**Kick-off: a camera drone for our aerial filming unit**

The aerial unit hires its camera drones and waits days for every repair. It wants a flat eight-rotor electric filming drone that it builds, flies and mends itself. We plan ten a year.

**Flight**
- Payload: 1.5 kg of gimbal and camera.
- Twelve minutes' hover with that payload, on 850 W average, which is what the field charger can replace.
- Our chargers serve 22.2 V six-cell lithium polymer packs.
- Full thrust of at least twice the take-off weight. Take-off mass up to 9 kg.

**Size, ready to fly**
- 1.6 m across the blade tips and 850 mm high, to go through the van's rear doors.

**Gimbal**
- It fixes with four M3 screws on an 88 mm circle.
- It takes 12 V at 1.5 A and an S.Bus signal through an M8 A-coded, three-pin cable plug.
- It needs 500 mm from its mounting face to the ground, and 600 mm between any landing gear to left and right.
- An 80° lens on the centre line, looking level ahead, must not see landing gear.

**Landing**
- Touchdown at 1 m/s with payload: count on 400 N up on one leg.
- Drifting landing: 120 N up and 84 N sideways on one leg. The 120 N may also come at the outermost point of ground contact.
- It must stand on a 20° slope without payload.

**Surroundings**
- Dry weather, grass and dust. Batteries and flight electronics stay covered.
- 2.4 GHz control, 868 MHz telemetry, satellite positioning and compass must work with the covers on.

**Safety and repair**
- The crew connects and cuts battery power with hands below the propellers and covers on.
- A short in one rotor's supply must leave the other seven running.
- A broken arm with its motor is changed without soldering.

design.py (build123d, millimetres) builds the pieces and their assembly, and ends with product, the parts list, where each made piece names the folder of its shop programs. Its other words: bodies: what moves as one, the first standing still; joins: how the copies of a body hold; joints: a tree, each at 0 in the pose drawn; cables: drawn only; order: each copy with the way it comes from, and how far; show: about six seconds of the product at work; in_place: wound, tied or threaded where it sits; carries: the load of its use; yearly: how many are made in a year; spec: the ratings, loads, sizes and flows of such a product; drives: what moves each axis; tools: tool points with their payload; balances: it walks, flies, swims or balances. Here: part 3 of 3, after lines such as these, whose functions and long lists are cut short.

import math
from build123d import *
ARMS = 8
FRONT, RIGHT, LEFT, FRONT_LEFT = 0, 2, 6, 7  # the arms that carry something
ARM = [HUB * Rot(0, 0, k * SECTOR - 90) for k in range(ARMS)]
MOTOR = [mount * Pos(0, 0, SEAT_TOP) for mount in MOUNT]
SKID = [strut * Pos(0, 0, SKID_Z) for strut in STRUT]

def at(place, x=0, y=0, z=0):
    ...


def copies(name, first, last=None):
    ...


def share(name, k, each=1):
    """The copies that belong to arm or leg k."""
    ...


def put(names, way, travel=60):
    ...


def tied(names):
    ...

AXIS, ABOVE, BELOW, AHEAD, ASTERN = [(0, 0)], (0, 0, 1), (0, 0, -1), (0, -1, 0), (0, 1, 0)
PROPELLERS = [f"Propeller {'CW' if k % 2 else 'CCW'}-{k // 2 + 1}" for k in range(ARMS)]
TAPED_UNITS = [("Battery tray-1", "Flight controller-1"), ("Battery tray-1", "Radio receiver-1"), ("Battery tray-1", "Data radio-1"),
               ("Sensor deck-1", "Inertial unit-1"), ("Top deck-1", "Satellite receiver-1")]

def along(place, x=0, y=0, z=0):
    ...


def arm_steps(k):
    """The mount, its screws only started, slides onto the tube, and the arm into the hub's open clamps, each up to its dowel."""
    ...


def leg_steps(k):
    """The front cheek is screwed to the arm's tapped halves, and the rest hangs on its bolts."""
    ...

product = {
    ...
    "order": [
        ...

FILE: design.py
        {"group": "upper plate", "steps": [
            {"put": ["Upper hub plate-1"]}, put([*copies("Board standoff", 1, 4), *copies("Grommet", 9, 16)], BELOW, 15),
            {"group": "board", "steps": [{"put": ["Distribution board-1"]}, put([*copies("Power socket", 1, 8), *copies("Signal socket", 1, 8), "Gimbal socket-1", "Control socket-1"], ABOVE, 15)]},
            put(["@board"], ABOVE, 20), put(copies("Panel screw", 1, 4), ABOVE, 35), put(copies("Battery socket", 1, 2), ABOVE, 40), put(copies("Panel screw", 5, 8), BELOW, 35),
            put(copies("Tray pillar", 1, 4), ABOVE, 25), put(copies("Deck screw", 1, 4), BELOW, 20)]},
        put(["@upper plate"], ABOVE, 40), put(copies("Lock nut", 1, 32), ABOVE, 50),  # run down now, and torqued when their arm is in
        *(step for k in range(ARMS) for step in arm_steps(k)),
        put(copies("Foam tape", 1, 8), BELOW, 20),
        *(step for k in range(ARMS) for step in (
            {"group": f"controller {k + 1}", "steps": [{"put": share("Speed controller", k)}, put(share("Phase plug", k), along(ARM[k], -1), 10)]},
            put([f"@controller {k + 1}"], BELOW, 20))),
        put(copies("Controller cap", 1, 8), BELOW, 20), tied(copies("Controller tie", 1, 8)),
        put(["Whip antenna-1"], BELOW, 25), put(["Antenna nut-1"], ABOVE, 80),
        put([*copies("Power plug", 1, 8), *copies("Signal plug", 1, 8), "Gimbal plug-1", "Control plug-1"], ABOVE, 45),
        *leg_steps(0), *leg_steps(1),
        {"group": "tray", "steps": [
            {"put": ["Battery tray-1"]}, put(copies("Damper", 1, 4), ABOVE, 20), put(["Sensor deck-1"], ABOVE, 20),
            put(copies("Foam tape", 9, 12), ABOVE, 25), put([unit for _, unit in TAPED_UNITS[:4]], ABOVE, 45),
            put(copies("Signal plug", 9, 14), ABOVE, 35),
            put(copies("Deck pillar", 1, 4), ABOVE, 45), put(copies("Deck screw", 9, 12), BELOW, 20),
            put(["Top deck-1"], ABOVE, 15), put(copies("Deck screw", 13, 16), ABOVE, 20), put(["Foam tape-13"], ABOVE, 10), put(["Satellite receiver-1"], ABOVE, 10)]},
        put(["@tray"], ABOVE, 30), put(copies("Deck screw", 5, 8), ABOVE, 80), put(["Control plug-2"], ABOVE, 60),
        put(["Remote receiver-1"], along(ARM[FRONT], y=-1), 30), put(["Receiver cap-1"], along(ARM[FRONT], y=-1), 30), put(["Status lamp-1"], BELOW, 30),
        tied(["Remote tie-1", "Lamp strap-1", "Skid tie-1", *copies("Arm tie", 1, 2)]), {"put": ["Lead band-1"], "in_place": "wound"},
        put(copies("Battery pad", 1, 2), ABOVE, 70), put(copies("Battery pack", 1, 2), ABOVE, 70), tied(copies("Battery strap", 1, 4)),
        put(["Canopy-1"], ABOVE, 160),  # cemented to its lugs in place, on 2 mm shims in the notches, so that pegs and screws match the hub
        put(PROPELLERS, ABOVE, 100), put(copies("Propeller washer", 1, 8), ABOVE, 100), put(copies("Propeller nut", 1, 8), ABOVE, 100),
        put(copies("Battery plug", 1, 2), BELOW, 50),
    ],
    "show": [{"move": {f"rotor {k + 1}": (-1) ** k * turned_to for k in range(ARMS)}, "seconds": seconds, "steady": True}
             for turned_to, seconds in ((360, 1.5), (3240, 3.5), (3600, 1.5))],
    "spec": {"grams": 5750,
             "volts": 22.2, "watts": 850, "run_hours": 0.2,
             "loads": [{"on": "Skid-1", "newtons": 400, "way": ABOVE, "at": at(SKID[0])},  # one leg's share of a touchdown at 1 m/s with payload
                       {"on": "Skid-1", "newtons": 146, "way": (0.7, 0, 1), "at": at(SKID[0])},  # a drifting landing: 120 N up and 84 N aside
                       *({"on": f"Mount saddle-{k + 1}", "newtons": 26, "way": ABOVE, "at": at(MOTOR[k])} for k in (FRONT, RIGHT))]},  # full thrust of a rotor
    "carries": [{"on": copies("Gimbal standoff", 1, 4), "newtons": 15}],
}
